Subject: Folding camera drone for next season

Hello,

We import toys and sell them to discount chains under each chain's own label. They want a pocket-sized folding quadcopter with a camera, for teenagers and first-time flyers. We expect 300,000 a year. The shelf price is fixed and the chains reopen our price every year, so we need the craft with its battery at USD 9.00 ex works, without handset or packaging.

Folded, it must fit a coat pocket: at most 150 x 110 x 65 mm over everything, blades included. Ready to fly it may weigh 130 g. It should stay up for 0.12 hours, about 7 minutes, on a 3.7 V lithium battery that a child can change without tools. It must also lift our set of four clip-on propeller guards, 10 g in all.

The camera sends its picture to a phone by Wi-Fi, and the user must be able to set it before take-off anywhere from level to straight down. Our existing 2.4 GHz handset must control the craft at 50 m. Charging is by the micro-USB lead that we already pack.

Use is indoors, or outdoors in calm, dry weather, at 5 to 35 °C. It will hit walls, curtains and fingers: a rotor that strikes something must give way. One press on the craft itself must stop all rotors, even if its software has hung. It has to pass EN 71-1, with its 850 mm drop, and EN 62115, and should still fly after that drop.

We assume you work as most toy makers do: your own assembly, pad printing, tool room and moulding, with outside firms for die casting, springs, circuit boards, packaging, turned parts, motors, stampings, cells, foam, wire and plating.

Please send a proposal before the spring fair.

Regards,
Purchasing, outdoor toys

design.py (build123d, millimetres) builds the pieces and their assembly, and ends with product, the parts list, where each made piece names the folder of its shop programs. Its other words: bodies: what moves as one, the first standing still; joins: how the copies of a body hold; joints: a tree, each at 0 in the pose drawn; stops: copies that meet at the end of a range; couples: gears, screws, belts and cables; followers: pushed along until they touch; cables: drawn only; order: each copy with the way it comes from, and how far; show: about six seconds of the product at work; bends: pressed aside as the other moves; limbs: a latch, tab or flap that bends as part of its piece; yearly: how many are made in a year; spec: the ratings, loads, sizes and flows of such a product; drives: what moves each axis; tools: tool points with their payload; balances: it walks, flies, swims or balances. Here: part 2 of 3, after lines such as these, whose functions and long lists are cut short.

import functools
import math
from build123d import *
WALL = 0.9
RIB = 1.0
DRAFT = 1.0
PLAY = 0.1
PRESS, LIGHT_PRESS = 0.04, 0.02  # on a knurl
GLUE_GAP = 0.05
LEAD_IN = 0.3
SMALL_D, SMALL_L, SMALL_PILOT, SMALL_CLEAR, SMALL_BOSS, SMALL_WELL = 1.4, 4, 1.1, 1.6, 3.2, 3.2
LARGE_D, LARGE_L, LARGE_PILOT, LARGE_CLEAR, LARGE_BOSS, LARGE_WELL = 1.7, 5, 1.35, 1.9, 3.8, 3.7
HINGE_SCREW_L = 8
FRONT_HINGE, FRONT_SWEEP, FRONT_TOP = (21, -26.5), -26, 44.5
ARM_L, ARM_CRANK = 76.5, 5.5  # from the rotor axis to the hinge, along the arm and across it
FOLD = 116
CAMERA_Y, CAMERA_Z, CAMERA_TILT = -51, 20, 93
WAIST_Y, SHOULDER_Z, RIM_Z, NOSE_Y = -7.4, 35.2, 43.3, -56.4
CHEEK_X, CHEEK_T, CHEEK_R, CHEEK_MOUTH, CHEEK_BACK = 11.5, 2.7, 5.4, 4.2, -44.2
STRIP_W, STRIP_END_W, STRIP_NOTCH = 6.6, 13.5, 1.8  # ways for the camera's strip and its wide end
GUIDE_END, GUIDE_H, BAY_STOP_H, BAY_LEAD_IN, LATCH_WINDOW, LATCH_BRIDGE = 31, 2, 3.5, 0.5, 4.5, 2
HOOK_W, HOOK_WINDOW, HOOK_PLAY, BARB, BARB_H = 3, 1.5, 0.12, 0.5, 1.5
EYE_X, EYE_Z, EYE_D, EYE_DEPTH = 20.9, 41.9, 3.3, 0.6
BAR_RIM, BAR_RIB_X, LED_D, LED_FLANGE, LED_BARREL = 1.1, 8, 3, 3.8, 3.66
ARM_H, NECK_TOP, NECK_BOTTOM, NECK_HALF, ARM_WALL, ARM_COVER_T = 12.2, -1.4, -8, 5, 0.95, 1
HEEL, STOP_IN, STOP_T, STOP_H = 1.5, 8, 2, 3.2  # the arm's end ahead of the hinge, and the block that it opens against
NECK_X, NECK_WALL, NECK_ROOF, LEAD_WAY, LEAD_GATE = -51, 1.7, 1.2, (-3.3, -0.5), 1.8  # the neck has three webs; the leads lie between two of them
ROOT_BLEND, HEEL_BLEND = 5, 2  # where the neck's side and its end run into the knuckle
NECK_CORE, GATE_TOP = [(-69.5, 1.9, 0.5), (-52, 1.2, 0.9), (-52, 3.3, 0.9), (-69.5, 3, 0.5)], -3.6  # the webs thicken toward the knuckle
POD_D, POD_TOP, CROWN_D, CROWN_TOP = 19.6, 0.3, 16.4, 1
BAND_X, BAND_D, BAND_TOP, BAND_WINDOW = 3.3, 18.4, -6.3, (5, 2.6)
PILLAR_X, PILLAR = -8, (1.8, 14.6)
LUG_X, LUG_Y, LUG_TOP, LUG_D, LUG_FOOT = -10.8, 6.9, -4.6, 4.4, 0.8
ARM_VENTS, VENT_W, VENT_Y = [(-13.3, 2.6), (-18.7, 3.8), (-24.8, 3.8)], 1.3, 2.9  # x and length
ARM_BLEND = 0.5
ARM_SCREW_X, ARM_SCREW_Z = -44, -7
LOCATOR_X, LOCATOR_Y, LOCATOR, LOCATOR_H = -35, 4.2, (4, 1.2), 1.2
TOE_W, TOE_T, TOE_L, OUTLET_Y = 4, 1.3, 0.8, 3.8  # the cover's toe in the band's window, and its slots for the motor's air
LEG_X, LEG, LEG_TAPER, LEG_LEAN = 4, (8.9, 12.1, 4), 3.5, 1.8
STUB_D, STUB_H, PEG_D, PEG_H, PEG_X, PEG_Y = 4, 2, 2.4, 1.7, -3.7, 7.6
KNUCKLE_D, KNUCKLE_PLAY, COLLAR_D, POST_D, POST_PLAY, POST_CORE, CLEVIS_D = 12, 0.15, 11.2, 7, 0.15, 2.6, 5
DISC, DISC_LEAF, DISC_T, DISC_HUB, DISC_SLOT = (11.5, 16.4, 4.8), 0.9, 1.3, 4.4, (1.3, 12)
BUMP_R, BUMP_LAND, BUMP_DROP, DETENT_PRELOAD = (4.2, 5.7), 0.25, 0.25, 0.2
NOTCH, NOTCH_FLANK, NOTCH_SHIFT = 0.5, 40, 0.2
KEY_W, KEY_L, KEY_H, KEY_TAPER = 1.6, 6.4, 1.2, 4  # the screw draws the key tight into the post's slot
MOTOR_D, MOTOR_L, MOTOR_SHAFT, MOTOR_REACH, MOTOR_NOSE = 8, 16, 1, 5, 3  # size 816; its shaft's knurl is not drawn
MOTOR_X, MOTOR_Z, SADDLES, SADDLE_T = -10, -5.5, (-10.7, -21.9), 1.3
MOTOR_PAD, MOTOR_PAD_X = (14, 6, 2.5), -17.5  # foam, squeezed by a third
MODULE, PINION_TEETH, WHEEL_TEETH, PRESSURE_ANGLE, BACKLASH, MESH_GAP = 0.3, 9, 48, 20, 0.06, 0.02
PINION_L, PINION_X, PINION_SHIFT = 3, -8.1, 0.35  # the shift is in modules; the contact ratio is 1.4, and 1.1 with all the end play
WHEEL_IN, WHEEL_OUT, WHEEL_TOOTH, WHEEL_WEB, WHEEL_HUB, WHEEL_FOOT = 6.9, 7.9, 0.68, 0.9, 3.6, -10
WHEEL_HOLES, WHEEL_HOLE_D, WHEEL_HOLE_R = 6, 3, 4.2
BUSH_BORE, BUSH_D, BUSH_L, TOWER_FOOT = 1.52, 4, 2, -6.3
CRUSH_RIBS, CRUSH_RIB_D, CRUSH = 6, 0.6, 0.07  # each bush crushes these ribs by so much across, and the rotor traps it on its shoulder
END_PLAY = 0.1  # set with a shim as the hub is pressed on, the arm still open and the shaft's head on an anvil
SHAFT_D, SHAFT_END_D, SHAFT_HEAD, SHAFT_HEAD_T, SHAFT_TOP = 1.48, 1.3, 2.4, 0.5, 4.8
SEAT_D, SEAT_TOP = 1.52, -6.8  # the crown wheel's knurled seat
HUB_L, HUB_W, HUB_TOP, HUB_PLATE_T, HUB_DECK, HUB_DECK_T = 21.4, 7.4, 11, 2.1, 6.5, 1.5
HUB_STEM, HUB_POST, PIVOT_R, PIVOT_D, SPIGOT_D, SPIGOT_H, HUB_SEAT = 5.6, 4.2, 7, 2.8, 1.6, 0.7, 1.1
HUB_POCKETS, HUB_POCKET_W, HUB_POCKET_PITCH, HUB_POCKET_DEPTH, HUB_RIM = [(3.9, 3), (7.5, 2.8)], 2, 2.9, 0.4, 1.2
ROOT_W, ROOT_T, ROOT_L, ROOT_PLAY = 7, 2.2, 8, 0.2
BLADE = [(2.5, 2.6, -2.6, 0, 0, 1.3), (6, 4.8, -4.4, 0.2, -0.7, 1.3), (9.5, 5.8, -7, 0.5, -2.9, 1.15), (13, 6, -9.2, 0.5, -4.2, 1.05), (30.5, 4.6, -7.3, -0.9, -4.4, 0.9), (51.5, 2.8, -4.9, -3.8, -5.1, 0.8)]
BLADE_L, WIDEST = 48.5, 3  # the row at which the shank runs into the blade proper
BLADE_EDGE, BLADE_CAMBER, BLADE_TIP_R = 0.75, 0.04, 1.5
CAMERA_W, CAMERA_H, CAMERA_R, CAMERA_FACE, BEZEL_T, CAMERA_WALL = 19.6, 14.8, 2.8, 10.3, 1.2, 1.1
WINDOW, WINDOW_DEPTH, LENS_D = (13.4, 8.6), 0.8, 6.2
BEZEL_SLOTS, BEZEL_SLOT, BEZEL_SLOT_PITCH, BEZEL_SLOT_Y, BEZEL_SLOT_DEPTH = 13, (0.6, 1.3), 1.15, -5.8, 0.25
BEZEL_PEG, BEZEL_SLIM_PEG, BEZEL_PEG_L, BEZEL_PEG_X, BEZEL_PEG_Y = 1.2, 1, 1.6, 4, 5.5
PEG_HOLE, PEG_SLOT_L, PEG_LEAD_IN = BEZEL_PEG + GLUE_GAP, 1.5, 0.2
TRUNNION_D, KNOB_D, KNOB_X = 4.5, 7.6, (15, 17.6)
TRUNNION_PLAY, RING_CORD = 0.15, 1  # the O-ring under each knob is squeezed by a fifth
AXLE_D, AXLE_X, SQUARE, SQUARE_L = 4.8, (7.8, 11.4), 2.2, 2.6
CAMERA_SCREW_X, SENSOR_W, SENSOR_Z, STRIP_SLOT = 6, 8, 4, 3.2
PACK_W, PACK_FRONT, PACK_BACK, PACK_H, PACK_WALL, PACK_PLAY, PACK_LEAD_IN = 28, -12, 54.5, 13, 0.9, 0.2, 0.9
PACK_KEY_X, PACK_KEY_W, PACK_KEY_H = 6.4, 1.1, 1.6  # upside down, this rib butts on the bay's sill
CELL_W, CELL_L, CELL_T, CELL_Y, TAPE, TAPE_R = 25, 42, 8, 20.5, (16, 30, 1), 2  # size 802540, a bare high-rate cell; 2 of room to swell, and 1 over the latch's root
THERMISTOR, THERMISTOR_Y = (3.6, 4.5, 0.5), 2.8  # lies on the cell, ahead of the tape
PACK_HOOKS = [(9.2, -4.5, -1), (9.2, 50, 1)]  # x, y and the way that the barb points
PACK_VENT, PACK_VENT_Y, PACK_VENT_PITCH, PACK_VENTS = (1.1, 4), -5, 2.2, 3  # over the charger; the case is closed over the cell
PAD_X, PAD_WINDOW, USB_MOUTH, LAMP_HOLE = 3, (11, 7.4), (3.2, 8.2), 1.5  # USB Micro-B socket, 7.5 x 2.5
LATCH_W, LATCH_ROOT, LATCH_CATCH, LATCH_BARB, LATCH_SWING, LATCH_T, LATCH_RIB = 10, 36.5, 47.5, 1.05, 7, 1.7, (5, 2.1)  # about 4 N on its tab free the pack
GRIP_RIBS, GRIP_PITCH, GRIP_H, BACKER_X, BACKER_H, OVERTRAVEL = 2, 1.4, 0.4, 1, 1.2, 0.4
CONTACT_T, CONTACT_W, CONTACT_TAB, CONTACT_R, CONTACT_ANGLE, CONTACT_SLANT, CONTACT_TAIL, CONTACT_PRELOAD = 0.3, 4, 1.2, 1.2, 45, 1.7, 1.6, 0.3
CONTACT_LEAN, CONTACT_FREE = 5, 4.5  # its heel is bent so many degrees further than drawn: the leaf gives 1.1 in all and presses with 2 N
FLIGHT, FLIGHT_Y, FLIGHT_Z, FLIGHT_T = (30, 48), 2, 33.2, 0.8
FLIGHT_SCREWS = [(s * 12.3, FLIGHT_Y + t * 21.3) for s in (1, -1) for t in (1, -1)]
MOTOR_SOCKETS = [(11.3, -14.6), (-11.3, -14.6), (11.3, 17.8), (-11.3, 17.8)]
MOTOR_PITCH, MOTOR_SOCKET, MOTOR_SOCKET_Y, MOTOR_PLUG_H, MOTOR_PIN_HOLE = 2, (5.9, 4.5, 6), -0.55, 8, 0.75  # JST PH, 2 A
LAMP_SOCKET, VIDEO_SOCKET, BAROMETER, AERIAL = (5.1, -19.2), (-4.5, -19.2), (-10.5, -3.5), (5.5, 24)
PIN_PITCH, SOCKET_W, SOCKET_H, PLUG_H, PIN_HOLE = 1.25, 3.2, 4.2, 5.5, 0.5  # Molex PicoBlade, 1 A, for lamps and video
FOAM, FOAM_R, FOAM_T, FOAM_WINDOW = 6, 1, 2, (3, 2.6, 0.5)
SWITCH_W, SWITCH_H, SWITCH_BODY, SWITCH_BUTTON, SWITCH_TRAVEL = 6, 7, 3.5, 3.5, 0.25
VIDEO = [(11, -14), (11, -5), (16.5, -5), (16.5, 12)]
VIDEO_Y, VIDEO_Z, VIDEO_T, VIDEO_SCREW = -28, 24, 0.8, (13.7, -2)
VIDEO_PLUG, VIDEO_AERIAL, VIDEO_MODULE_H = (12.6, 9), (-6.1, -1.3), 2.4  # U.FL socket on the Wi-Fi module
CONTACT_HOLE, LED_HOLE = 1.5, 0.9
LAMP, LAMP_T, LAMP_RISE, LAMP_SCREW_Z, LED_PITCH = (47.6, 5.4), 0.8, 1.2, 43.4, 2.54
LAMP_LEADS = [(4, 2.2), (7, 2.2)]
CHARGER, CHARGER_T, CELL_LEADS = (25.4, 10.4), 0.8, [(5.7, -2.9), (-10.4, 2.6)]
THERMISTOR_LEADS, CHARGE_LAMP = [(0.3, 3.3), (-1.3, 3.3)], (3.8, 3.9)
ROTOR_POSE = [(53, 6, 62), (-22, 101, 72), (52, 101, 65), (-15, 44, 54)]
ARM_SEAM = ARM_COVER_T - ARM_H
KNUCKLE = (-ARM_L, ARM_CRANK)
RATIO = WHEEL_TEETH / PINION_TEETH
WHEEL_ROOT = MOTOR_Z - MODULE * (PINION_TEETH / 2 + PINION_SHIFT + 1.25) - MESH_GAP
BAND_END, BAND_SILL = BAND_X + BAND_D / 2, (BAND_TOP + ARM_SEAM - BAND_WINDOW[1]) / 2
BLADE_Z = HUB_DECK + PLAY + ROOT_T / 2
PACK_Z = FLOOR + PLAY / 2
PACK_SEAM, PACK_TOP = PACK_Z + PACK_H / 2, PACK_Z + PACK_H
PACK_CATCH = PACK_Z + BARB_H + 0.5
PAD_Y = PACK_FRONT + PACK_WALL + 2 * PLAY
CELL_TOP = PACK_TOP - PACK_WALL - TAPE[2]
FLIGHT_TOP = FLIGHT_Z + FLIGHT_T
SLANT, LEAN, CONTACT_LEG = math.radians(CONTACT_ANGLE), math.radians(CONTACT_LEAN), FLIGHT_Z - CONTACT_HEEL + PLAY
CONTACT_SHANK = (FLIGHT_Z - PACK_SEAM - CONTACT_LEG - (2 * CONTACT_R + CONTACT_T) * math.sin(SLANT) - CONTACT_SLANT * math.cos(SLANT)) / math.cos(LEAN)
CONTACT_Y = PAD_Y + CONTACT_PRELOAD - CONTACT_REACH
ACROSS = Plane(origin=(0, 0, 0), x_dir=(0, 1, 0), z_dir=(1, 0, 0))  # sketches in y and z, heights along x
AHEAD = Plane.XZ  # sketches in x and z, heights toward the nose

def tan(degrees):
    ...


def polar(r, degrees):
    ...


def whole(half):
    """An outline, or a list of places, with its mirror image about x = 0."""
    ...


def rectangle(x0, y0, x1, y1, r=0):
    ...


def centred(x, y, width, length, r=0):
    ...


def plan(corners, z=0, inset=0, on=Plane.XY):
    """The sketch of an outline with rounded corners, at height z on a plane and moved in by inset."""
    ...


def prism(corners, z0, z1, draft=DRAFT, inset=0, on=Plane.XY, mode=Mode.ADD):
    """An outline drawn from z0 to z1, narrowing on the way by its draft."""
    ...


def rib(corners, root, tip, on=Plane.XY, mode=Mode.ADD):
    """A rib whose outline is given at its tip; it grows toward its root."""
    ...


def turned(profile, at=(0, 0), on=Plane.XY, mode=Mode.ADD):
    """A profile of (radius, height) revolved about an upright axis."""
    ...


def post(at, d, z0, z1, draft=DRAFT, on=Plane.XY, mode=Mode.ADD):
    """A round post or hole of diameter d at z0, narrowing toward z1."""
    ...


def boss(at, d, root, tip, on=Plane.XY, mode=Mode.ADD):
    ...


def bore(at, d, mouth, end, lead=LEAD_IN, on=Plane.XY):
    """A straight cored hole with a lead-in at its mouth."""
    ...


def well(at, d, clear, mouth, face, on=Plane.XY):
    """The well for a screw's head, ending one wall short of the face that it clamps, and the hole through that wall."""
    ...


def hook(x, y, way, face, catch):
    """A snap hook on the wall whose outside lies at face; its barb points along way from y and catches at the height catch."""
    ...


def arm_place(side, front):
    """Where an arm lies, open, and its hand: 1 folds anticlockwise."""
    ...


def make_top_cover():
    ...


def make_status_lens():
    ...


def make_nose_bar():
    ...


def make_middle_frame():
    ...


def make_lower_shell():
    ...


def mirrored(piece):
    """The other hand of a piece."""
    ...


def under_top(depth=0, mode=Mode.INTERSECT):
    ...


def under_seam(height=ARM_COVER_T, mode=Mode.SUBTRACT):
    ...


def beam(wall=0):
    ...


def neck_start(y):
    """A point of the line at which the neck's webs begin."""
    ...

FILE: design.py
def arm_room(wall=ARM_WALL):
    with BuildPart() as room:
        beam(wall)
        face = MOTOR_X + PLAY + ARM_WALL - wall
        prism([neck_start(-9), (face, -9), (face, 9), neck_start(9)], 2, -ARM_H - 2, -0.6, 0.15, mode=Mode.INTERSECT)
        heel, gate = HEEL - ARM_L + NECK_WALL, LEAD_WAY[1] - LEAD_IN
        under_top(wall)
        with BuildPart():
            rib(rectangle(heel, LEAD_WAY[0], NECK_X + 1, LEAD_WAY[1]), -ARM_H - 1, 0)
            rib(NECK_CORE, -ARM_H - 1, 0)
            under_top(wall + NECK_ROOF - ARM_WALL)
        arch = [(gate - LEAD_GATE - PLAY, -ARM_H - 1), (gate + PLAY, -ARM_H - 1), (gate, GATE_TOP, 0.85), (gate - LEAD_GATE, GATE_TOP, 0.85)]
        prism(arch, HEEL - ARM_L - HEEL_BLEND / 2 - PLAY, heel + 1, 0, on=ACROSS)
        post((0, 0), POD_D - 2 * wall, ARM_SEAM - 0.5, POD_TOP - wall)
        post((0, 0), CROWN_D - 2 * wall - 0.5, POD_TOP - ARM_WALL - PLAY, CROWN_TOP - wall)
        post((BAND_X, 0), BAND_D - 2 * wall, ARM_SEAM - 0.5, BAND_TOP - wall)
    return room.part


def cover_reach(gap=0, mode=Mode.INTERSECT):
    """The arm's cover ends at the neck, but for a tongue that shuts the leads in."""
    (low, high), far = LEAD_WAY, HEEL - ARM_L + NECK_WALL
    corners = [(POD_D, -POD_D), (POD_D, POD_D), neck_start(POD_D), neck_start(high), (far, high), (far, low), neck_start(low), neck_start(-POD_D)]
    return prism(corners, -60, 0, 0, gap, mode=mode)


def under_shell():
    with BuildPart() as space:
        under_seam(mode=Mode.ADD)
        cover_reach()
        under_seam(0, Mode.ADD)
    return space.part


def guard_catch(mouth=BAND_END + 0.5, mode=Mode.SUBTRACT):
    """The window that takes the cover's toe and the clip of a propeller guard."""
    return rib(centred(0, (BAND_TOP + ARM_SEAM) / 2, *BAND_WINDOW, 0.4), mouth, POD_D / 2 + 1, ACROSS, mode)


def knuckle_bore(mode=Mode.SUBTRACT):
    r = (POST_D + POST_PLAY) / 2
    return turned([(0, NECK_BOTTOM), (r + LEAD_IN / 2, NECK_BOTTOM), (r, NECK_BOTTOM + LEAD_IN), (r - (NECK_TOP - NECK_BOTTOM) * tan(0.6), NECK_TOP), (0, NECK_TOP)], KNUCKLE, mode=mode)


def bush_seat(mouth, end):
    way = math.copysign(LEAD_IN, end - mouth)
    bore((0, 0), BUSH_D + PLAY, mouth, end, PLAY)
    for k in range(CRUSH_RIBS):
        turned([(0, mouth + way / 3), (CRUSH_RIB_D / 2, mouth + 1.5 * way), (CRUSH_RIB_D / 2, end), (0, end)], polar((BUSH_D - CRUSH + CRUSH_RIB_D) / 2, 360 * (k + 0.5) / CRUSH_RIBS))


def detent_wedge(angle, at, z, depth, inner, outer, land, mode, shift=0):
    """A bump or a notch of the hinge's detent, along a radius or shift beside it."""
    on, run = Plane(origin=(*at, z), x_dir=(*polar(1, angle + 90), 0), z_dir=(*polar(1, angle), 0)), land + depth / tan(NOTCH_FLANK)
    prism([(shift - run, 0), (shift - land, -depth), (shift + land, -depth), (shift + run, 0)], inner, outer, 0, on=on, mode=mode)


def motor_vents(y, z, wall):
    with BuildSketch(Plane.XY.offset(z), mode=Mode.PRIVATE) as slots:
        for x, length in ARM_VENTS:
            with Locations((x, y), (x, -y)):
                RectangleRounded(length, VENT_W, 0.4)
    extrude(slots.sketch, -wall, mode=Mode.SUBTRACT)


@functools.cache
def make_arm_shell_a():
    with BuildPart() as shell:
        beam()
        under_top()
        fillet([edge for edge in shell.faces().sort_by(Axis.Z)[-1].edges() if edge.length > 2 * ARM_H], ARM_BLEND)
        under_seam(0)
        post(KNUCKLE, KNUCKLE_D, NECK_BOTTOM, NECK_TOP)
        for corner, blend in (((KNUCKLE_D / 2 - ARM_L, NECK_HALF), ROOT_BLEND), ((HEEL - ARM_L, ARM_CRANK - KNUCKLE_D / 2), HEEL_BLEND)):
            fillet(shell.edges().sort_by_distance((*corner, (NECK_TOP + NECK_BOTTOM) / 2))[0], blend)
        prism(centred(PILLAR_X, 0, *PILLAR, 0.6), ARM_SEAM - 1, 0)
        rim = POD_D / 2 - (POD_TOP - ARM_SEAM) * tan(DRAFT)
        turned([(0, ARM_SEAM), (POD_D / 2, ARM_SEAM), (rim, POD_TOP - 0.5), (rim - 0.5, POD_TOP), (CROWN_D / 2, POD_TOP), (CROWN_D / 2 - 0.4, CROWN_TOP), (0, CROWN_TOP)])
        band = BAND_D / 2 - (BAND_TOP - ARM_SEAM) * tan(DRAFT)
        turned([(0, ARM_SEAM), (BAND_D / 2, ARM_SEAM), (band, BAND_TOP - 0.4), (band - 0.4, BAND_TOP), (0, BAND_TOP)], (BAND_X, 0))
        for side in (1, -1):
            turned([(0, ARM_SEAM), (LUG_D / 2, ARM_SEAM), (LUG_D / 2 - 0.05, ARM_SEAM + LUG_FOOT), (SMALL_BOSS / 2 + PLAY, ARM_SEAM + LUG_FOOT + 0.2),
                    (SMALL_BOSS / 2, LUG_TOP - 0.4), (SMALL_BOSS / 2 - 0.4, LUG_TOP), (0, LUG_TOP)], (LUG_X, side * LUG_Y))
            prism(rectangle(LUG_X, side * NECK_HALF, PILLAR_X, side * (LUG_Y + 0.35)), ARM_SEAM, LUG_TOP - 0.5)
        with BuildPart(mode=Mode.SUBTRACT):
            add(arm_room())
            boss((0, 0), BUSH_D + 2 * RIB + PLAY, CROWN_TOP, TOWER_FOOT, mode=Mode.SUBTRACT)
            boss((ARM_SCREW_X, 0), SMALL_BOSS, 0, ARM_SCREW_Z, mode=Mode.SUBTRACT)
            for x in SADDLES:
                rib(centred(x, 0, SADDLE_T, 14), 0, MOTOR_Z + 0.5, mode=Mode.SUBTRACT)
            rib(centred(MOTOR_X - MOTOR_L - 2 * PLAY - RIB / 2, 0, RIB, 14), 0, MOTOR_Z + 2, mode=Mode.SUBTRACT)
            post((0, MOTOR_Z), MOTOR_D, MOTOR_X - MOTOR_L, MOTOR_X, 0, ACROSS)
            prism([(-1.9, ARM_SEAM - 1), (1.9, ARM_SEAM - 1), (1.7, MOTOR_Z + 1.7, 1.5), (-1.7, MOTOR_Z + 1.7, 1.5)], MOTOR_X - 0.5, -POD_D / 2 + 2, 0, on=ACROSS)  # passes the motor's nose
        add(under_shell(), mode=Mode.SUBTRACT)
        knuckle_bore()
        # Open, the notches lie beyond the bumps, and folded short of them.
        land = BUMP_LAND + NOTCH_SHIFT - (NOTCH - BUMP_DROP) / tan(NOTCH_FLANK)
        for angle, shift in ((FOLD, NOTCH_SHIFT), (0, -NOTCH_SHIFT)):
            for side in (1, -1):
                detent_wedge(angle + side * 90, KNUCKLE, NECK_TOP, NOTCH, POST_D / 2 - PLAY, KNUCKLE_D / 2 + PLAY, land, Mode.SUBTRACT, shift)
        bush_seat(CROWN_TOP, CROWN_TOP - BUSH_L)
        bush_seat(TOWER_FOOT, TOWER_FOOT + BUSH_L)
        post((0, 0), BUSH_D - 1.4, TOWER_FOOT, CROWN_TOP, 0.6, mode=Mode.SUBTRACT)
        for side in (1, -1):
            bore((LUG_X, side * LUG_Y), SMALL_PILOT, ARM_SEAM, ARM_SEAM + SMALL_L)
        bore((ARM_SCREW_X, 0), SMALL_PILOT, ARM_SCREW_Z, ARM_SCREW_Z + SMALL_L)
        motor_vents(VENT_Y, 0, ARM_WALL)
        guard_catch()
    return shell.part


def make_arm_shell_b():
    return mirrored(make_arm_shell_a())


def leg_skin(top, wall=0):
    """A front leg, which tapers and leans in a little, or its hollow."""
    on = Plane(Pos(LEG_X, 0, -ARM_H) * Rot(0, LEG_LEAN, 0))
    with BuildPart() as leg:
        prism(centred(0, 0, *LEG), top, ARM_H - FRONT_TOP + PLAY / 2 + 1.3 * wall, 0, wall, on)
        draft(leg.faces().sort_by(Axis.Z)[1:-1], on, -LEG_TAPER)
    return leg.part


def under_toe(far=BAND_END + 1, mode=Mode.SUBTRACT):
    """The room for the sill of the band's window."""
    return prism(rectangle(BAND_END - ARM_WALL - 4 * PLAY, -TOE_W, far, TOE_W), ARM_SEAM, BAND_SILL + PLAY, 0, mode=mode)


@functools.cache
def arm_cover_plate():
    with BuildPart() as cover:
        beam()
        prism(centred(PILLAR_X, 0, *PILLAR, 0.6), ARM_SEAM, -ARM_H - 1, 0)
        post((0, 0), POD_D, ARM_SEAM, -ARM_H - 1, 0)
        post((BAND_X, 0), BAND_D, ARM_SEAM, -ARM_H - 1, 0)
        for side in (1, -1):
            post((LUG_X, side * LUG_Y), LUG_D, ARM_SEAM, -ARM_H - 1, 0)
        under_seam(mode=Mode.INTERSECT)
        under_seam(0)
        cover_reach(PLAY)
        toe = BAND_END - ARM_WALL - 4 * PLAY
        prism(rectangle(toe - TOE_T, -TOE_W / 2, BAND_END - ARM_WALL + TOE_L - PLAY, TOE_W / 2), ARM_SEAM, BAND_SILL + PLAY + RIB, 0)
        under_toe()
        motor_vents(OUTLET_Y, ARM_SEAM, ARM_COVER_T)
        for side in (1, -1):
            prism(centred(LOCATOR_X, side * LOCATOR_Y, *LOCATOR), ARM_SEAM - PLAY, ARM_SEAM + LOCATOR_H, 0)  # locates the cover between the shell's walls
            post((LUG_X, side * LUG_Y), SMALL_CLEAR, ARM_SEAM + PLAY, -ARM_H - PLAY, 0, mode=Mode.SUBTRACT)
            post((PEG_X, side * PEG_Y), PEG_D, -ARM_H + PLAY, -ARM_H - PEG_H, 8)  # takes a propeller guard
        boss((ARM_SCREW_X, 0), SMALL_WELL + 2 * RIB, ARM_SEAM - PLAY, ARM_SCREW_Z)
        well((ARM_SCREW_X, 0), SMALL_WELL, SMALL_CLEAR, -ARM_H - PLAY, ARM_SCREW_Z)
    return cover.part


@functools.cache
def make_front_left_arm_cover():
    with BuildPart() as cover:
        add(arm_cover_plate())
        add(leg_skin(ARM_COVER_T / 2))
        fillet(cover.faces().sort_by(Axis.Z)[0].edges(), 1)
        add(leg_skin(2 * ARM_COVER_T, WALL), mode=Mode.SUBTRACT)
    return cover.part


def make_front_right_arm_cover():
    return mirrored(make_front_left_arm_cover())


@functools.cache
def make_rear_right_arm_cover():
    with BuildPart() as cover:
        add(arm_cover_plate())
        post((LEG_X, 0), STUB_D, -ARM_H + PLAY, -ARM_H - STUB_H, 15)
    return cover.part


def make_rear_left_arm_cover():
    return mirrored(make_rear_right_arm_cover())


def make_motor_pad():
    with BuildPart() as pad:
        prism(centred(0, 0, *MOTOR_PAD[:2], FOAM_R), 0, MOTOR_PAD[2], 0)
    return pad.part


def make_hinge_disc():
    with BuildPart() as disc:
        prism(centred(0, 0, DISC[1], DISC[0], DISC[2]), 0, DISC_LEAF, 0)
        post((0, 0), DISC_HUB - 2 * PLAY, 0, DISC_T, 0)
        with BuildSketch(), GridLocations(0, DISC_HUB + DISC_SLOT[0], 1, 2):  # a slot frees each bridge
            SlotOverall(DISC_SLOT[1], DISC_SLOT[0])
        extrude(amount=DISC_LEAF, mode=Mode.SUBTRACT)
        for side in (1, -1):
            detent_wedge(side * 90, (0, 0), 0, KNUCKLE_PLAY + BUMP_DROP + DETENT_PRELOAD, *BUMP_R, BUMP_LAND, Mode.ADD)
        prism(centred(0, 0, KEY_L, KEY_W), 0, -KEY_H, KEY_TAPER)
        post((0, 0), LARGE_CLEAR, -KEY_H, DISC_T, 0, mode=Mode.SUBTRACT)
    return disc.part


# ---------------------------------------------------------------- drive
def involute(angle):
    return math.tan(angle) - angle


def pinion_half_angle(r):
    """Half the angle that a pinion tooth takes up at radius r."""
    base = MODULE * PINION_TEETH / 2 * math.cos(math.radians(PRESSURE_ANGLE))
    return (math.pi / 2 + 2 * PINION_SHIFT * tan(PRESSURE_ANGLE)) / PINION_TEETH + involute(math.radians(PRESSURE_ANGLE)) - involute(math.acos(min(base / r, 1)))


def make_pinion():
    pitch = MODULE * PINION_TEETH / 2
    base, root, tip = pitch * math.cos(math.radians(PRESSURE_ANGLE)), pitch + MODULE * (PINION_SHIFT - 1.25), pitch + MODULE * (PINION_SHIFT + 1)
    with BuildPart() as pinion:
        with BuildSketch():
            Circle(root)
            with BuildSketch(mode=Mode.PRIVATE) as tooth:
                with BuildLine():
                    flanks = [[polar(r, way * math.degrees(pinion_half_angle(r))) for r in (base, (base + tip) / 2, tip)] for way in (1, -1)]
                    feet = [polar(root - 0.05, way * math.degrees(pinion_half_angle(base))) for way in (1, -1)]
                    for flank in flanks:
                        ThreePointArc(*flank)
                    Line(flanks[0][-1], flanks[1][-1])
                    Polyline(flanks[0][0], *feet, flanks[1][0])
                make_face()
            with PolarLocations(0, PINION_TEETH, -90):
                add(tooth.sketch)
        extrude(amount=PINION_L)
        bore((0, 0), MOTOR_SHAFT - PRESS, 0, PINION_L, 0.2)
    return pinion.part


def crown_section(radius):
    """A crown tooth at one radius: the rack tooth that the pinion meets there."""
    rolling, base = radius / RATIO, MODULE * PINION_TEETH / 2 * math.cos(math.radians(PRESSURE_ANGLE))
    pressure = math.acos(base / rolling)
    thickness = 2 * math.pi * radius / WHEEL_TEETH - 2 * rolling * pinion_half_angle(rolling) - BACKLASH
    pitch_z, tip_z = MOTOR_Z - rolling - MESH_GAP, min(WHEEL_ROOT + WHEEL_TOOTH, MOTOR_Z - base**2 / rolling)  # no higher than the pinion's involute reaches
    tip, foot = (thickness / 2 + (pitch_z - z) * math.tan(pressure) for z in (tip_z, WHEEL_ROOT))
    return plan([(-foot, WHEEL_ROOT), (foot, WHEEL_ROOT), (tip, tip_z), (-tip, tip_z)], radius, on=ACROSS)


def make_crown_wheel():
    web, rim, top = WHEEL_ROOT - 0.15, WHEEL_OUT + 0.05, TOWER_FOOT
    with BuildPart() as wheel:
        turned([(0, WHEEL_FOOT), (WHEEL_HUB / 2, WHEEL_FOOT), (WHEEL_HUB / 2 + PLAY, web - WHEEL_WEB), (rim, web - WHEEL_WEB), (rim, WHEEL_ROOT), (WHEEL_IN - 0.1, WHEEL_ROOT),
                (WHEEL_IN - 0.25, web), (WHEEL_HUB / 2 + PLAY, web), (WHEEL_HUB / 2, top), (0, top)])
        tooth = loft([crown_section(WHEEL_IN), crown_section(WHEEL_OUT)], ruled=True, mode=Mode.PRIVATE)
        with PolarLocations(0, WHEEL_TEETH, 180 / WHEEL_TEETH):
            add(tooth)
        with BuildSketch(Plane.XY.offset(web)), PolarLocations(WHEEL_HOLE_R, WHEEL_HOLES):
            Circle(WHEEL_HOLE_D / 2)
        extrude(amount=-WHEEL_WEB, mode=Mode.SUBTRACT)
        bore((0, 0), SEAT_D - LIGHT_PRESS, WHEEL_FOOT, top)
    return wheel.part


def shaft_profile(journal=SHAFT_D):
    step, head = CROWN_TOP + PLAY, WHEEL_FOOT - SHAFT_HEAD_T
    return [(0, head), (SHAFT_HEAD / 2 - 0.15, head), (SHAFT_HEAD / 2, head + 0.15), (SHAFT_HEAD / 2, WHEEL_FOOT), (SEAT_D / 2, WHEEL_FOOT), (SEAT_D / 2, SEAT_TOP - 0.1),
            (journal / 2, SEAT_TOP), (journal / 2, step - 0.1), (SHAFT_END_D / 2, step + 0.15), (SHAFT_END_D / 2, SHAFT_TOP - LEAD_IN), (SHAFT_END_D / 2 - 0.15, SHAFT_TOP), (0, SHAFT_TOP)]


def make_rotor_shaft():
    with BuildPart() as shaft:
        turned(shaft_profile())
    return shaft.part

# ---------------------------------------------------------------- rotor
def make_lower_hub():
    foot, top, collar = CROWN_TOP + END_PLAY, HUB_TOP - HUB_PLATE_T, WHEEL_HUB / 2  # only the collar touches, on the bush
    with BuildPart() as hub:
        with BuildSketch(Plane.XY.offset(HUB_DECK)):
            SlotOverall(HUB_L - 0.4, HUB_W - 0.4)
        extrude(amount=-HUB_DECK_T)
        chamfer(hub.faces().sort_by(Axis.Z)[0].edges(), 0.5)
        turned([(0, foot), (collar, foot), (HUB_STEM / 2 - 0.3, foot + 0.3), (HUB_STEM / 2, HUB_DECK - HUB_DECK_T), (HUB_POST / 2, HUB_DECK), (HUB_POST / 2 - 0.05, top), (0, top)])
        for side in (1, -1):
            turned([(0, HUB_DECK), (PIVOT_D / 2, HUB_DECK), (PIVOT_D / 2, top - 0.2), (PIVOT_D / 2 - 0.2, top), (SPIGOT_D / 2, top), (SPIGOT_D / 2 - 0.05, top + SPIGOT_H), (0, top + SPIGOT_H)], (side * PIVOT_R, 0))
        bore((0, 0), SHAFT_END_D - PRESS, foot, SHAFT_TOP, 0.4)
        bore((0, 0), SMALL_PILOT, top, SHAFT_TOP)
    return hub.part


def make_hub_plate():
    foot = HUB_TOP - HUB_PLATE_T
    with BuildPart() as plate:
        with BuildSketch(Plane.XY.offset(foot)):
            SlotOverall(HUB_L, HUB_W)
        extrude(amount=HUB_PLATE_T, taper=2)
        fillet(plate.faces().sort_by(Axis.Z)[-1].edges(), 0.5)
        with BuildSketch(Plane.XY.offset(HUB_TOP)):
            for x, length in HUB_POCKETS:
                with GridLocations(2 * x, HUB_POCKET_PITCH, 2, 2):
                    Rectangle(length, HUB_POCKET_W)
            SlotOverall(HUB_L - 2 * HUB_RIM, HUB_W - 2 * HUB_RIM, mode=Mode.INTERSECT)
            Circle(SMALL_WELL / 2 + 0.9, mode=Mode.SUBTRACT)
        extrude(amount=-HUB_POCKET_DEPTH, mode=Mode.SUBTRACT)
        post((0, 0), SMALL_WELL, HUB_TOP, HUB_TOP - HUB_SEAT, mode=Mode.SUBTRACT)
        post((0, 0), SMALL_CLEAR, HUB_TOP, foot, 0, mode=Mode.SUBTRACT)
        for side in (1, -1):
            bore((side * PIVOT_R, 0), SPIGOT_D + PLAY, foot, foot + SPIGOT_H + PLAY, 0.2)
    return plate.part


def blade_line(row, lift=0, bulge=0):
    """The three poles of a cambered line across one row, from leading to trailing edge."""
    span, lead, trail, lead_z, trail_z, _ = row
    middle = (lead_z + trail_z) / 2 + 2 * BLADE_CAMBER * (lead - trail) * min(span / BLADE[WIDEST][0], 1) ** 2
    return [(span, lead, lead_z + lift), (span, (lead + trail) / 2, middle + 2 * bulge - lift), (span, trail, trail_z + lift)]


def blade_row(span):
    inner, outer = next(pair for pair in zip(BLADE, BLADE[1:]) if span <= pair[1][0])
    return [a + (b - a) * (span - inner[0]) / (outer[0] - inner[0]) for a, b in zip(inner, outer)]


def blade_lofts(section):
    """The twisted shank and the blade proper."""
    return [loft([section(row) for row in rows]) for rows in (BLADE[:WIDEST + 1], BLADE[WIDEST:])]


def blade_section(row):
    upper, lower = (blade_line(row, way * BLADE_EDGE / 2, way * row[-1] / 2) for way in (1, -1))
    return Face(Wire([Edge.make_bezier(*upper), Edge.make_line(upper[-1], lower[-1]), Edge.make_bezier(*lower[::-1]), Edge.make_line(lower[0], upper[0])]))


@functools.cache
def make_anticlockwise_blade():
    with BuildPart() as blade:
        blade_lofts(blade_section)
        _, lead, trail, *_ = blade_row(BLADE_L)
        with BuildPart(mode=Mode.SUBTRACT):
            prism(rectangle(BLADE_L - 3, -12, BLADE_L + 6, 12), -8, 3, 0)
            prism([(BLADE_L - 6, trail - 2), (BLADE_L, trail + 0.3, BLADE_TIP_R), (BLADE_L, lead - 0.3, BLADE_TIP_R), (BLADE_L - 6, lead + 2)], -8, 3, 0, mode=Mode.SUBTRACT)
        prism([(-ROOT_W / 2, -ROOT_W / 2, ROOT_W / 2), (ROOT_L, -ROOT_W / 2, 2), (ROOT_L, ROOT_W / 2, 2), (-ROOT_W / 2, ROOT_W / 2, ROOT_W / 2)], -ROOT_T / 2, ROOT_T / 2, 0)
        bore((0, 0), PIVOT_D + ROOT_PLAY, -ROOT_T / 2, ROOT_T / 2)
    return blade.part


def make_clockwise_blade():
    return mirrored(make_anticlockwise_blade())


# ---------------------------------------------------------------- camera
def camera_outline():
    return centred(0, 0, CAMERA_W, CAMERA_H, CAMERA_R)


def make_camera_front():
    floor = CAMERA_FACE - WINDOW_DEPTH
    with BuildPart() as front:
        prism(camera_outline(), 0, CAMERA_FACE)
        with BuildPart(mode=Mode.SUBTRACT):
            prism(camera_outline(), 0, floor - CAMERA_WALL, inset=CAMERA_WALL)
            for side in (1, -1):
                boss((side * CAMERA_SCREW_X, 0), SMALL_BOSS, floor, 0, mode=Mode.SUBTRACT)
                rib(rectangle(side * CAMERA_SCREW_X, -RIB / 2, side * CAMERA_W / 2, RIB / 2), floor, AXLE_D / 2 + 1, mode=Mode.SUBTRACT)
                rib(rectangle(-RIB / 2, side * (SENSOR_W / 2 + PLAY), RIB / 2, side * CAMERA_H / 2), floor, SENSOR_Z, mode=Mode.SUBTRACT)  # centres the sensor
        prism(centred(0, 0, *WINDOW, 1.3), CAMERA_FACE, floor, 8, mode=Mode.SUBTRACT)
        post((0, 0), LENS_D + 2 * PLAY, floor + PLAY, floor - CAMERA_WALL - PLAY, 0, mode=Mode.SUBTRACT)
        for side in (1, -1):
            bore((side * CAMERA_SCREW_X, 0), SMALL_PILOT, 0, SMALL_L)
            post((0, 0), AXLE_D + PLAY, side * AXLE_X[0], side * CAMERA_W, 0, ACROSS, Mode.SUBTRACT)
        x, y = BEZEL_PEG_X, BEZEL_PEG_Y
        for at in ((x, y), (x, -y), (-x, y)):
            bore(at, PEG_HOLE, CAMERA_FACE, floor - CAMERA_WALL - PLAY, PEG_LEAD_IN)
        slot, diagonal = centred(0, 0, PEG_SLOT_L, PEG_HOLE, PEG_HOLE / 2), Plane(origin=(-x, -y, 0), x_dir=(x, y, 0), z_dir=(0, 0, 1))
        prism(slot, CAMERA_FACE, floor - CAMERA_WALL, 0, on=diagonal, mode=Mode.SUBTRACT)
        prism(slot, CAMERA_FACE - PEG_LEAD_IN, CAMERA_FACE, -30, on=diagonal, mode=Mode.SUBTRACT)
    return front.part


def camera_barrel(wall=0):
    """The back of the camera is a half barrel about the tilt axis."""
    with BuildPart() as barrel:
        half, r = CAMERA_W / 2 - wall, CAMERA_H / 2 - wall
        turned([(0, -half), (r, -half), (r, half), (0, half)], on=ACROSS)
        fillet(barrel.edges().filter_by(GeomType.CIRCLE), CAMERA_R - wall)
        prism(rectangle(-half + 0.01, -CAMERA_H, half - 0.01, CAMERA_H), 0, -CAMERA_H, mode=Mode.INTERSECT)
    return barrel.part


def square_socket(side, mouth=AXLE_X[1], mode=Mode.SUBTRACT):
    return prism(centred(0, 0, SQUARE + GLUE_GAP, SQUARE + GLUE_GAP, 0.4), side * mouth, side * (AXLE_X[1] - SQUARE_L - PLAY), 0, on=ACROSS, mode=mode)


def strip_slot(mode=Mode.SUBTRACT):
    """Open down to the seam, so that the strip is laid in and stands still while the camera tilts."""
    return prism(rectangle(-STRIP_W / 2, -CAMERA_H, STRIP_W / 2, STRIP_SLOT, 0.5), 0, -CAMERA_H / 2 - 1, 0.6, mode=mode)


def make_camera_back():
    with BuildPart() as back:
        add(camera_barrel())
        with BuildPart(mode=Mode.SUBTRACT):
            add(camera_barrel(CAMERA_WALL))
            for side in (1, -1):
                boss((side * CAMERA_SCREW_X, 0), SMALL_WELL + 2 * RIB, -CAMERA_H, 0, mode=Mode.SUBTRACT)
                rib(rectangle(side * CAMERA_SCREW_X, -AXLE_D / 2, side * CAMERA_W, AXLE_D / 2), -CAMERA_H, 0, mode=Mode.SUBTRACT)
        for side in (1, -1):
            post((0, 0), AXLE_D, side * AXLE_X[0], side * AXLE_X[1], 0, ACROSS)
            square_socket(side)
            well((side * CAMERA_SCREW_X, 0), SMALL_WELL, SMALL_CLEAR, -CAMERA_H / 2 - 1, 0)
        strip_slot()
    return back.part


def make_camera_bezel():
    with BuildPart() as bezel:
        prism(camera_outline(), CAMERA_FACE, CAMERA_FACE + BEZEL_T, 3, CAMERA_FACE * tan(DRAFT))
        prism(centred(0, 0, *WINDOW, 1.3), CAMERA_FACE, CAMERA_FACE + BEZEL_T, -3, mode=Mode.SUBTRACT)
        with BuildSketch(Plane.XY.offset(CAMERA_FACE + BEZEL_T)), Locations((0, BEZEL_SLOT_Y)), GridLocations(BEZEL_SLOT_PITCH, 0, BEZEL_SLOTS, 1):
            Rectangle(*BEZEL_SLOT)
        extrude(amount=-BEZEL_SLOT_DEPTH, mode=Mode.SUBTRACT)
        tip = CAMERA_FACE - BEZEL_PEG_L
        for side in (1, -1):
            for d, x in ((BEZEL_PEG, BEZEL_PEG_X), (BEZEL_SLIM_PEG, -BEZEL_PEG_X)):
                turned([(0, CAMERA_FACE), (d / 2, CAMERA_FACE), (d / 2, tip + PEG_LEAD_IN), ((d - PEG_LEAD_IN) / 2, tip), (0, tip)], (side * x, side * BEZEL_PEG_Y))
    return bezel.part


def make_camera_pivot():
    """Drawn along z, with heights as the distances from the camera's middle."""
    (near, far), neck, knob, shoulder = KNOB_X, TRUNNION_D / 2, KNOB_D / 2, AXLE_X[1]
    with BuildPart() as pivot:
        turned([(0, shoulder), (neck - LEAD_IN / 2, shoulder), (neck, shoulder + LEAD_IN), (neck, near), (knob, near), (knob - 0.04, far - 0.5), (knob - 0.4, far - PLAY), (0, far)])
        prism(centred(0, 0, SQUARE, SQUARE, 0.4), shoulder, shoulder - SQUARE_L, 0)
        chamfer(pivot.faces().sort_by(Axis.Z)[0].edges(), LEAD_IN)
    return pivot.part


# ---------------------------------------------------------------- battery module
def pack_outline():
    return rectangle(-PACK_W / 2, PACK_FRONT, PACK_W / 2, PACK_BACK, 1.6)


def pack_nose(level, front, size):
    """The chamfer that leads the pack into its bay."""
    back, y = math.copysign(size + 1, PACK_SEAM - level), front + abs(level - PACK_SEAM) * tan(DRAFT)
    prism([(y + size, level), (y - 1, level), (y - 1, level + back)], -PACK_W, PACK_W, 0, on=ACROSS, mode=Mode.SUBTRACT)


def pack_half(end):
    """One half of the case, from the seam to its outer face at the height end, with what both halves share."""
    inner, outline = end + math.copysign(PACK_WALL, PACK_SEAM - end), pack_outline()
    toward = math.copysign(1, end - PACK_SEAM)
    prism(outline, PACK_SEAM, end)
    pack_nose(end, PACK_FRONT, PACK_LEAD_IN)
    with BuildPart() as room:
        prism(outline, PACK_SEAM, inner, inset=PACK_WALL)
        pack_nose(inner, PACK_FRONT + PACK_WALL, PACK_LEAD_IN - PACK_WALL / 2)
    add(room.part, mode=Mode.SUBTRACT)
    for side in (1, -1):
        y = PAD_Y + CHARGER_T
        prism(rectangle(side * BACKER_X, y, side * (BACKER_X + RIB), y + 2), inner + toward * PLAY, inner - toward * BACKER_H, 0)  # backs the board
    pack_windows(toward)
    for k in range(PACK_VENTS):
        prism(centred((k - (PACK_VENTS - 1) / 2) * PACK_VENT_PITCH, PACK_VENT_Y, *PACK_VENT, 0.4), end, inner, 0, mode=Mode.SUBTRACT)


def pack_windows(toward, mode=Mode.SUBTRACT):
    """One half's share of the windows for the contact pads and the charging socket."""
    return [prism(centred(0, PACK_FRONT, PAD_WINDOW[0], 2 * PACK_WALL + 0.6), PACK_SEAM, PACK_SEAM + toward * PAD_WINDOW[1] / 2, 3, mode=mode),
            prism(centred(PACK_W / 2, PAD_Y + CHARGER_T + 1.3, 2 * PACK_WALL + 0.6, USB_MOUTH[0]), PACK_SEAM, PACK_SEAM + toward * USB_MOUTH[1] / 2, mode=mode)]


def ledge_pocket(x, y, way, mode=Mode.SUBTRACT):
    return prism(rectangle(x - HOOK_W / 2 - 0.2, y - way * 1.8, x + HOOK_W / 2 + 0.2, y + way * RIB), PACK_Z, PACK_CATCH, 0, mode=mode)


def latch_notch(mode=Mode.SUBTRACT):
    return prism(rectangle(-LATCH_W / 2 - RIB, PACK_BACK - 1.5, LATCH_W / 2 + RIB, PACK_BACK + RIB), PACK_Z + PACK_WALL, PACK_SEAM, -DRAFT, mode=mode)


def make_battery_tray():
    floor = PACK_Z + PACK_WALL
    with BuildPart() as tray:
        pack_half(PACK_Z)
        for x, y, way in whole(PACK_HOOKS):  # a ledge for each of the lid's hooks, cored from below
            prism(rectangle(x - HOOK_W / 2 - 1.2, y + way * PLAY, x + HOOK_W / 2 + 1.2, y + way * 2), floor - PLAY, PACK_CATCH + RIB, 0)
            ledge_pocket(x, y, way)
        post((CHARGE_LAMP[0], PAD_Y + CHARGER_T + LAMP_HOLE / 2), LAMP_HOLE, PACK_Z, floor, 0, mode=Mode.SUBTRACT)  # shows the charge lamp
        # Latch: a tongue of the floor with a barb and a ribbed thumb tab, which lies within the case and above the belly.
        latch_notch()
        prism(rectangle(PACK_WALL / 2 - PACK_W / 2, LATCH_ROOT - LATCH_RIB[0], PACK_W / 2 - PACK_WALL / 2, LATCH_ROOT), floor - PLAY, PACK_Z + LATCH_RIB[1], 0)  # stiffens its root
        prism(rectangle(-LATCH_W / 2 - RIB, LATCH_ROOT, LATCH_W / 2 + RIB, PACK_BACK + 1), PACK_Z, floor, 0, mode=Mode.SUBTRACT)
        end, top = PACK_BACK - PLAY, PACK_Z + LATCH_T
        ribs = [(end - k * GRIP_PITCH - y, PACK_Z - z) for k in range(GRIP_RIBS) for y, z in ((0.1, 0), (0.2, GRIP_H), (0.9, GRIP_H), (1.1, 0))]
        barb = [(LATCH_CATCH, PACK_Z), (LATCH_CATCH, PACK_Z - LATCH_BARB), (LATCH_CATCH - 0.6, PACK_Z - LATCH_BARB), (LATCH_CATCH - LATCH_WINDOW + OVERTRAVEL + PLAY, PACK_Z)]
        prism([(LATCH_ROOT - 1, top), (end - 0.05, top), (end, floor), *ribs, *barb, (LATCH_ROOT - 1, PACK_Z)], -LATCH_W / 2, LATCH_W / 2, 0, on=ACROSS)
    return tray.part


def make_battery_lid():
    with BuildPart() as lid:
        pack_half(PACK_TOP)
        for x, y, way in whole(PACK_HOOKS):
            hook(x, y, way, PACK_TOP, PACK_CATCH - HOOK_PLAY)
        prism(rectangle(-LATCH_W / 2 - 0.8, PACK_BACK - PACK_WALL, LATCH_W / 2 + 0.8, PACK_BACK), PACK_SEAM, PACK_SEAM - 2.4, 0.6, -0.02)  # closes the wall over the latch
        nose, tail = PACK_FRONT + PACK_LEAD_IN + 2 * PLAY, PACK_BACK - 2 * PACK_WALL
        prism(rectangle(PACK_KEY_X - PACK_KEY_W / 2, nose, PACK_KEY_X + PACK_KEY_W / 2, tail, 0.5), PACK_TOP - PLAY, PACK_TOP + PACK_KEY_H)
    return lid.part


def make_cell_tape():
    with BuildPart() as tape:
        prism(centred(0, 0, *TAPE[:2], TAPE_R), 0, TAPE[2], 0)
    return tape.part


def make_battery_contact():
    """A leaf that hangs from the flight board (z = 0 is its underside) and presses its knee on a pad of the battery."""
    middle = CONTACT_R + CONTACT_T / 2
    with BuildPart() as contact:
        with BuildSketch(ACROSS):
            with BuildLine():
                leg = Line((0, 0), (0, -CONTACT_LEG))
                heel = JernArc(leg @ 1, leg % 1, middle, CONTACT_LEAN)
                shank = PolarLine(heel @ 1, CONTACT_SHANK, direction=heel % 1)
                bend = JernArc(shank @ 1, shank % 1, middle, CONTACT_ANGLE - CONTACT_LEAN)
                slant = PolarLine(bend @ 1, CONTACT_SLANT, direction=bend % 1)
                knee = JernArc(slant @ 1, slant % 1, middle, -2 * CONTACT_ANGLE)
                PolarLine(knee @ 1, CONTACT_TAIL, direction=knee % 1)
            trace(line_width=CONTACT_T)
        extrude(amount=CONTACT_W / 2, both=True)
        Box(CONTACT_TAB, CONTACT_T, FLIGHT_T + 1, align=(Align.CENTER, Align.CENTER, Align.MIN))
    return contact.part


# ---------------------------------------------------------------- boards, bare; their parts are placed on them
def flight_outline():
    return centred(0, FLIGHT_Y, *FLIGHT, 2)


def pins(at, ways, pitch=PIN_PITCH):
    """The pins of a socket that lies along x."""
    return [(at[0] + (k - (ways - 1) / 2) * pitch, at[1]) for k in range(ways)]


def make_flight_board():
    with BuildPart() as board:
        prism(flight_outline(), 0, FLIGHT_T, 0)
        with BuildSketch():
            with Locations(*FLIGHT_SCREWS):
                Circle(SMALL_CLEAR / 2)
            with Locations((PAD_X, CONTACT_Y), (-PAD_X, CONTACT_Y)):
                Circle(CONTACT_HOLE / 2)
            with Locations(*(p for at in MOTOR_SOCKETS for p in pins(at, 2, MOTOR_PITCH))):
                Circle(MOTOR_PIN_HOLE / 2)
            with Locations(*pins(LAMP_SOCKET, 2), *pins(VIDEO_SOCKET, 3)):
                Circle(PIN_HOLE / 2)
        extrude(amount=FLIGHT_T, mode=Mode.SUBTRACT)
    return board.part


def make_video_board():
    with BuildPart() as board:
        prism(whole(VIDEO), 0, VIDEO_T, 0)
        with BuildSketch():
            with Locations(*whole([VIDEO_SCREW])):
                Circle(SMALL_CLEAR / 2)
            with Locations(*pins(VIDEO_PLUG, 3)):
                Circle(PIN_HOLE / 2)
        extrude(amount=VIDEO_T, mode=Mode.SUBTRACT)
    return board.part


def make_lamp_board():
    with BuildPart() as board:
        prism(centred(0, LAMP_RISE, *LAMP, 0.5), 0, LAMP_T, 0)
        with BuildSketch():
            with Locations((0, LAMP_SCREW_Z - EYE_Z)):
                Circle(SMALL_CLEAR / 2)
            with GridLocations(2 * EYE_X, 0, 2, 1), GridLocations(LED_PITCH, 0, 2, 1):
                Circle(LED_HOLE / 2)
            with Locations(*LAMP_LEADS):
                Circle(LED_HOLE / 2)
        extrude(amount=LAMP_T, mode=Mode.SUBTRACT)
    return board.part


def make_battery_board():
    with BuildPart() as board:
        prism(centred(0, 0, *CHARGER, 0.5), 0, CHARGER_T, 0)
    return board.part


def make_barometer_foam():
    with BuildPart() as foam:
        prism(centred(0, 0, FOAM, FOAM, FOAM_R), 0, FOAM_T, 0)
    return foam.part


def make_barometer_collar():
    with BuildPart() as collar:
        add(make_barometer_foam())
        prism(centred(0, 0, *FOAM_WINDOW), 0, FOAM_T, 0, mode=Mode.SUBTRACT)
    return collar.part


# ---------------------------------------------------------------- bought parts
def make_screw(d, length):
    """Pan-head tapping screw with a cross recess."""
    head, height = 0.95 * d, 0.82 * d
    with BuildPart() as screw:
        turned([(0, -length), (0.1 * d, -length), (d / 2, 0.8 * d - length), (d / 2, 0), (head, 0), (head, 0.58 * height), (0.7 * head, height), (0, height)])
        with Locations((0, 0, height)):
            Box(d, d / 4, height, mode=Mode.SUBTRACT)
            Box(d / 4, d, height, mode=Mode.SUBTRACT)
    return screw.part


def make_motor_can():
    r, bore_r = MOTOR_D / 2, MOTOR_SHAFT / 2 + 0.03
    with BuildPart() as can:
        turned([(0, 0.4 - MOTOR_L), (r - 0.5, 0.4 - MOTOR_L), (r - 0.5, -MOTOR_L), (r, -MOTOR_L), (r, -0.4), (r - 0.4, 0), (MOTOR_NOSE / 2, 0), (MOTOR_NOSE / 2, 0.5), (bore_r, 0.5), (bore_r, 2 - MOTOR_L), (0, 2 - MOTOR_L)])
    return can.part


def make_motor_shaft():
    with BuildPart() as shaft:
        post((0, 0), MOTOR_SHAFT, 2.1 - MOTOR_L, MOTOR_REACH, 0)
        chamfer(shaft.edges().group_by(Axis.Z)[-1], 0.1)
    return shaft.part


def make_bush():
    with BuildPart() as bush:
        post((0, 0), BUSH_D, 0, BUSH_L, 0)
        chamfer(bush.edges().filter_by(GeomType.CIRCLE), 0.15)
        post((0, 0), BUSH_BORE, 0, BUSH_L, 0, mode=Mode.SUBTRACT)
    return bush.part


def make_friction_ring():
    with BuildPart() as ring:
        Torus((TRUNNION_D + RING_CORD) / 2, RING_CORD / 2)
    return ring.part


def make_camera_module():
    with BuildPart() as module:
        prism(centred(0, 0, SENSOR_W, SENSOR_W, 0.4), SENSOR_Z, CAMERA_FACE - WINDOW_DEPTH - CAMERA_WALL, 0)
        turned([(0, SENSOR_Z), (LENS_D / 2, SENSOR_Z), (LENS_D / 2, CAMERA_FACE - 0.3), (LENS_D / 2 - 0.3, CAMERA_FACE), (1.9, CAMERA_FACE), (1, CAMERA_FACE - 0.6), (0, CAMERA_FACE - 0.4)])
    return module.part


def make_cell():
    with BuildPart() as cell:
        Box(CELL_W, CELL_L, CELL_T, align=(Align.CENTER, Align.CENTER, Align.MAX))
        fillet(cell.edges().filter_by(Axis.Y), 1.5)
    return cell.part


def make_led():
    with BuildPart() as led:
        post((0, 0), LED_D, 0, LED_BARREL, 0)
        with Locations((0, 0, LED_BARREL)):
            Sphere(LED_D / 2, arc_size1=0, align=(Align.CENTER, Align.CENTER, Align.MIN))
        post((0, 0), LED_FLANGE, 0, 1, 0)
        with GridLocations(LED_PITCH, 0, 2, 1):
            Box(0.5, 0.5, 4, align=(Align.CENTER, Align.CENTER, Align.MAX))
    return led.part


def make_socket(ways):
    width = (ways - 1) * PIN_PITCH + 3
    with BuildPart() as socket:
        prism(centred(0, 0, width, SOCKET_W), 0, SOCKET_H, 0)
        prism(centred(0, 0, width - 1, SOCKET_W - 1), 1, SOCKET_H, 0, mode=Mode.SUBTRACT)
        prism(centred(0, SOCKET_W / 2, 1, 1.2), 1.6, SOCKET_H, 0, mode=Mode.SUBTRACT)  # keyway
        for at in pins((0, 0), ways):
            post(at, 0.35, -2, 0, 0)
    return socket.part


def make_plug(ways):
    with BuildPart() as plug:
        prism(centred(0, 0, (ways - 1) * PIN_PITCH + 2 + LIGHT_PRESS, SOCKET_W - 1 + LIGHT_PRESS), 1, PLUG_H, 0)
        prism(centred(0, SOCKET_W / 2 - 0.4, 0.9, 0.6), 1.8, PLUG_H, 0)  # key
    return plug.part


def make_motor_socket():
    width, depth, height = MOTOR_SOCKET
    with BuildPart() as socket:
        prism(centred(0, MOTOR_SOCKET_Y, width, depth), 0, height, 0)
        prism(centred(0, MOTOR_SOCKET_Y, width - 1.1, depth - 1.1), 1.2, height, 0, mode=Mode.SUBTRACT)
        prism(centred(0, MOTOR_SOCKET_Y + depth / 2, 1.2, 1.4), 2, height, 0, mode=Mode.SUBTRACT)  # keyway
        for at in pins((0, 0), 2, MOTOR_PITCH):
            post(at, 0.5, -3.4, 0, 0)
    return socket.part


def make_motor_plug():
    width, depth, height = MOTOR_SOCKET
    with BuildPart() as plug:
        prism(centred(0, MOTOR_SOCKET_Y, width - 1.1 + LIGHT_PRESS, depth - 1.1 + LIGHT_PRESS), 1.2, MOTOR_PLUG_H, 0)
        prism(centred(0, MOTOR_SOCKET_Y, width - PLAY, depth), MOTOR_PLUG_H - 1, MOTOR_PLUG_H, 0)  # grip
        prism(centred(0, MOTOR_SOCKET_Y + depth / 2 - 0.4, 1, 0.7), 2.2, MOTOR_PLUG_H, 0)  # key
    return plug.part


def make_thermistor():
    with BuildPart() as thermistor:
        prism(centred(0, 0, *THERMISTOR[:2], 0.8), 0, THERMISTOR[2], 0)
    return thermistor.part


def make_switch_body():
    with BuildPart() as body:
        prism(centred(0, 0, SWITCH_W, SWITCH_W, 0.3), 0, SWITCH_BODY, 0)
        post((0, 0), SWITCH_BUTTON + 0.2, SWITCH_BODY - 0.8 - SWITCH_TRAVEL, SWITCH_BODY, 0, mode=Mode.SUBTRACT)
        with GridLocations(SWITCH_W + 1.2, 4.5, 2, 2):
            Box(1.8, 0.7, 0.3, align=(Align.CENTER, Align.CENTER, Align.MIN))
    return body.part


def make_switch_button():
    with BuildPart() as button:
        post((0, 0), SWITCH_BUTTON, SWITCH_BODY - 0.8, SWITCH_H, 0)
        chamfer(button.edges().group_by(Axis.Z)[-1], 0.15)
    return button.part


# ---------------------------------------------------------------- places
CORNERS = [("front left", 1, True), ("front right", -1, True), ("rear left", 1, False), ("rear right", -1, False)]
ARMS, HANDS = zip(*(arm_place(side, front) for _, side, front in CORNERS))
SPINS = [-hand for hand in HANDS]  # 1 is anticlockwise, seen from above
HUBS = [Pos(arm.position) * Rot(0, 0, pose[0]) for arm, pose in zip(ARMS, ROTOR_POSE)]
BLADES = [[hub * Rot(0, 0, 180 * end) * Pos(PIVOT_R, 0, BLADE_Z) * Rot(0, 0, pose[1 + end]) for end in (0, 1)] for hub, pose in zip(HUBS, ROTOR_POSE)]
MOTORS = [arm * Pos(MOTOR_X, 0, MOTOR_Z) * Location(ACROSS) for arm in ARMS]
DISCS = [arm * Pos(-ARM_L, hand * ARM_CRANK, NECK_TOP + KNUCKLE_PLAY) * Rot(0, 0, hand * FOLD) for arm, hand in zip(ARMS, HANDS)]
CAMERA = Pos(0, CAMERA_Y, CAMERA_Z) * Location(AHEAD)
LAMP_BOARD = Pos(0, NOSE_Y + LAMP_T, EYE_Z) * Location(AHEAD)
BATTERY_BOARD = Pos(0, PAD_Y, PACK_SEAM) * Rot(-90, 0, 0)
OVER = Rot(0, 180, 0)
HINGE_SCREWS = [disc * (Pos(0, 0, DISC_T) if front else Pos(0, 0, -KEY_H - PLAY - WALL) * OVER) for disc, (*_, front) in zip(DISCS, CORNERS)]
VIDEO_BOARD = Pos(0, VIDEO_Y, VIDEO_Z) * OVER
SOCKETS = [Pos(*at, FLIGHT_TOP) * Rot(0, 0, 0 if front else 180) for at, (*_, front) in zip(MOTOR_SOCKETS, CORNERS)]
DATA_SOCKETS = [Pos(*VIDEO_SOCKET, FLIGHT_TOP), VIDEO_BOARD * Pos(*VIDEO_PLUG, VIDEO_T)]

if __name__ == "__main__":
    shell_a, shell_b = make_arm_shell_a(), make_arm_shell_b()
    blade_ccw, blade_cw = make_anticlockwise_blade(), make_clockwise_blade()
    disc, pinion, wheel, shaft, bush = make_hinge_disc(), make_pinion(), make_crown_wheel(), make_rotor_shaft(), make_bush()
    hub, plate, can, motor_shaft = make_lower_hub(), make_hub_plate(), make_motor_can(), make_motor_shaft()
    small, large, contact, led = make_screw(SMALL_D, SMALL_L), make_screw(LARGE_D, LARGE_L), make_battery_contact(), make_led()
    socket, plug, data_socket, data_plug = make_motor_socket(), make_motor_plug(), make_socket(3), make_plug(3)
    pivot, ring, pad, hinge_screw = make_camera_pivot(), make_friction_ring(), make_motor_pad(), make_screw(LARGE_D, HINGE_SCREW_L)
    assembly = Compound(children=[
        Location() * make_middle_frame(),  # Middle frame-1
        Location() * make_lower_shell(),  # Lower shell-1
        Location() * make_top_cover(),  # Top cover-1
        Location() * make_status_lens(),  # Status lens-1
        Location() * make_nose_bar(),  # Nose bar-1
        *[arm * shell_a for arm, hand in zip(ARMS, HANDS) if hand > 0],  # Arm shell A
        *[arm * shell_b for arm, hand in zip(ARMS, HANDS) if hand < 0],  # Arm shell B
        ARMS[0] * make_front_left_arm_cover(),  # Front left arm cover-1
        ARMS[1] * make_front_right_arm_cover(),  # Front right arm cover-1
        ARMS[2] * make_rear_left_arm_cover(),  # Rear left arm cover-1
        ARMS[3] * make_rear_right_arm_cover(),  # Rear right arm cover-1
        *[arm * Pos(*at) * OVER * small for arm in ARMS for at in ((LUG_X, LUG_Y, -ARM_H), (LUG_X, -LUG_Y, -ARM_H), (ARM_SCREW_X, 0, ARM_SCREW_Z - WALL))],  # Arm screw
        *[place * disc for place in DISCS],  # Hinge disc
        *[place * hinge_screw for place in HINGE_SCREWS],  # Hinge screw
        *[arm * Pos(MOTOR_PAD_X, 0, ARM_SEAM) * pad for arm in ARMS],  # Motor pad
        *[place * can for place in MOTORS],  # Motor can
        *[place * motor_shaft for place in MOTORS],  # Motor shaft
        *[place * Pos(0, 0, PINION_X - MOTOR_X) * pinion for place in MOTORS],  # Pinion
        *[arm * wheel for arm in ARMS],  # Crown wheel
        *[arm * shaft for arm in ARMS],  # Rotor shaft
        *[arm * Pos(0, 0, z) * bush for arm in ARMS for z in (TOWER_FOOT, CROWN_TOP - BUSH_L)],  # Bush
        *[place * hub for place in HUBS],  # Lower hub
        *[place * plate for place in HUBS],  # Hub plate
        *[place * Pos(0, 0, HUB_TOP - HUB_SEAT) * small for place in HUBS],  # Hub screw
        *[place * blade_cw for pair, spin in zip(BLADES, SPINS) if spin < 0 for place in pair],  # Clockwise blade
        *[place * blade_ccw for pair, spin in zip(BLADES, SPINS) if spin > 0 for place in pair],  # Anticlockwise blade
        CAMERA * make_camera_front(),  # Camera front-1
        CAMERA * make_camera_back(),  # Camera back-1
        CAMERA * make_camera_bezel(),  # Camera bezel-1
        CAMERA * make_camera_module(),  # Camera module-1
        *[CAMERA * Rot(0, side * 90, 0) * pivot for side in (1, -1)],  # Camera pivot
        *[CAMERA * Rot(0, side * 90, 0) * Pos(0, 0, (CHEEK_X + CHEEK_T + KNOB_X[0]) / 2) * ring for side in (1, -1)],  # Friction ring
        *[CAMERA * Pos(side * CAMERA_SCREW_X, 0, -WALL) * OVER * small for side in (1, -1)],  # Camera screw
        Location() * make_battery_tray(),  # Battery tray-1
        Location() * make_battery_lid(),  # Battery lid-1
        Pos(0, CELL_Y, CELL_TOP) * make_cell_tape(),  # Cell tape-1
        Pos(0, CELL_Y, CELL_TOP) * make_cell(),  # Cell-1
        Pos(0, THERMISTOR_Y, CELL_TOP) * make_thermistor(),  # Thermistor-1
        BATTERY_BOARD * make_battery_board(),  # Battery board-1
        Pos(0, 0, FLIGHT_Z) * make_flight_board(),  # Flight board-1
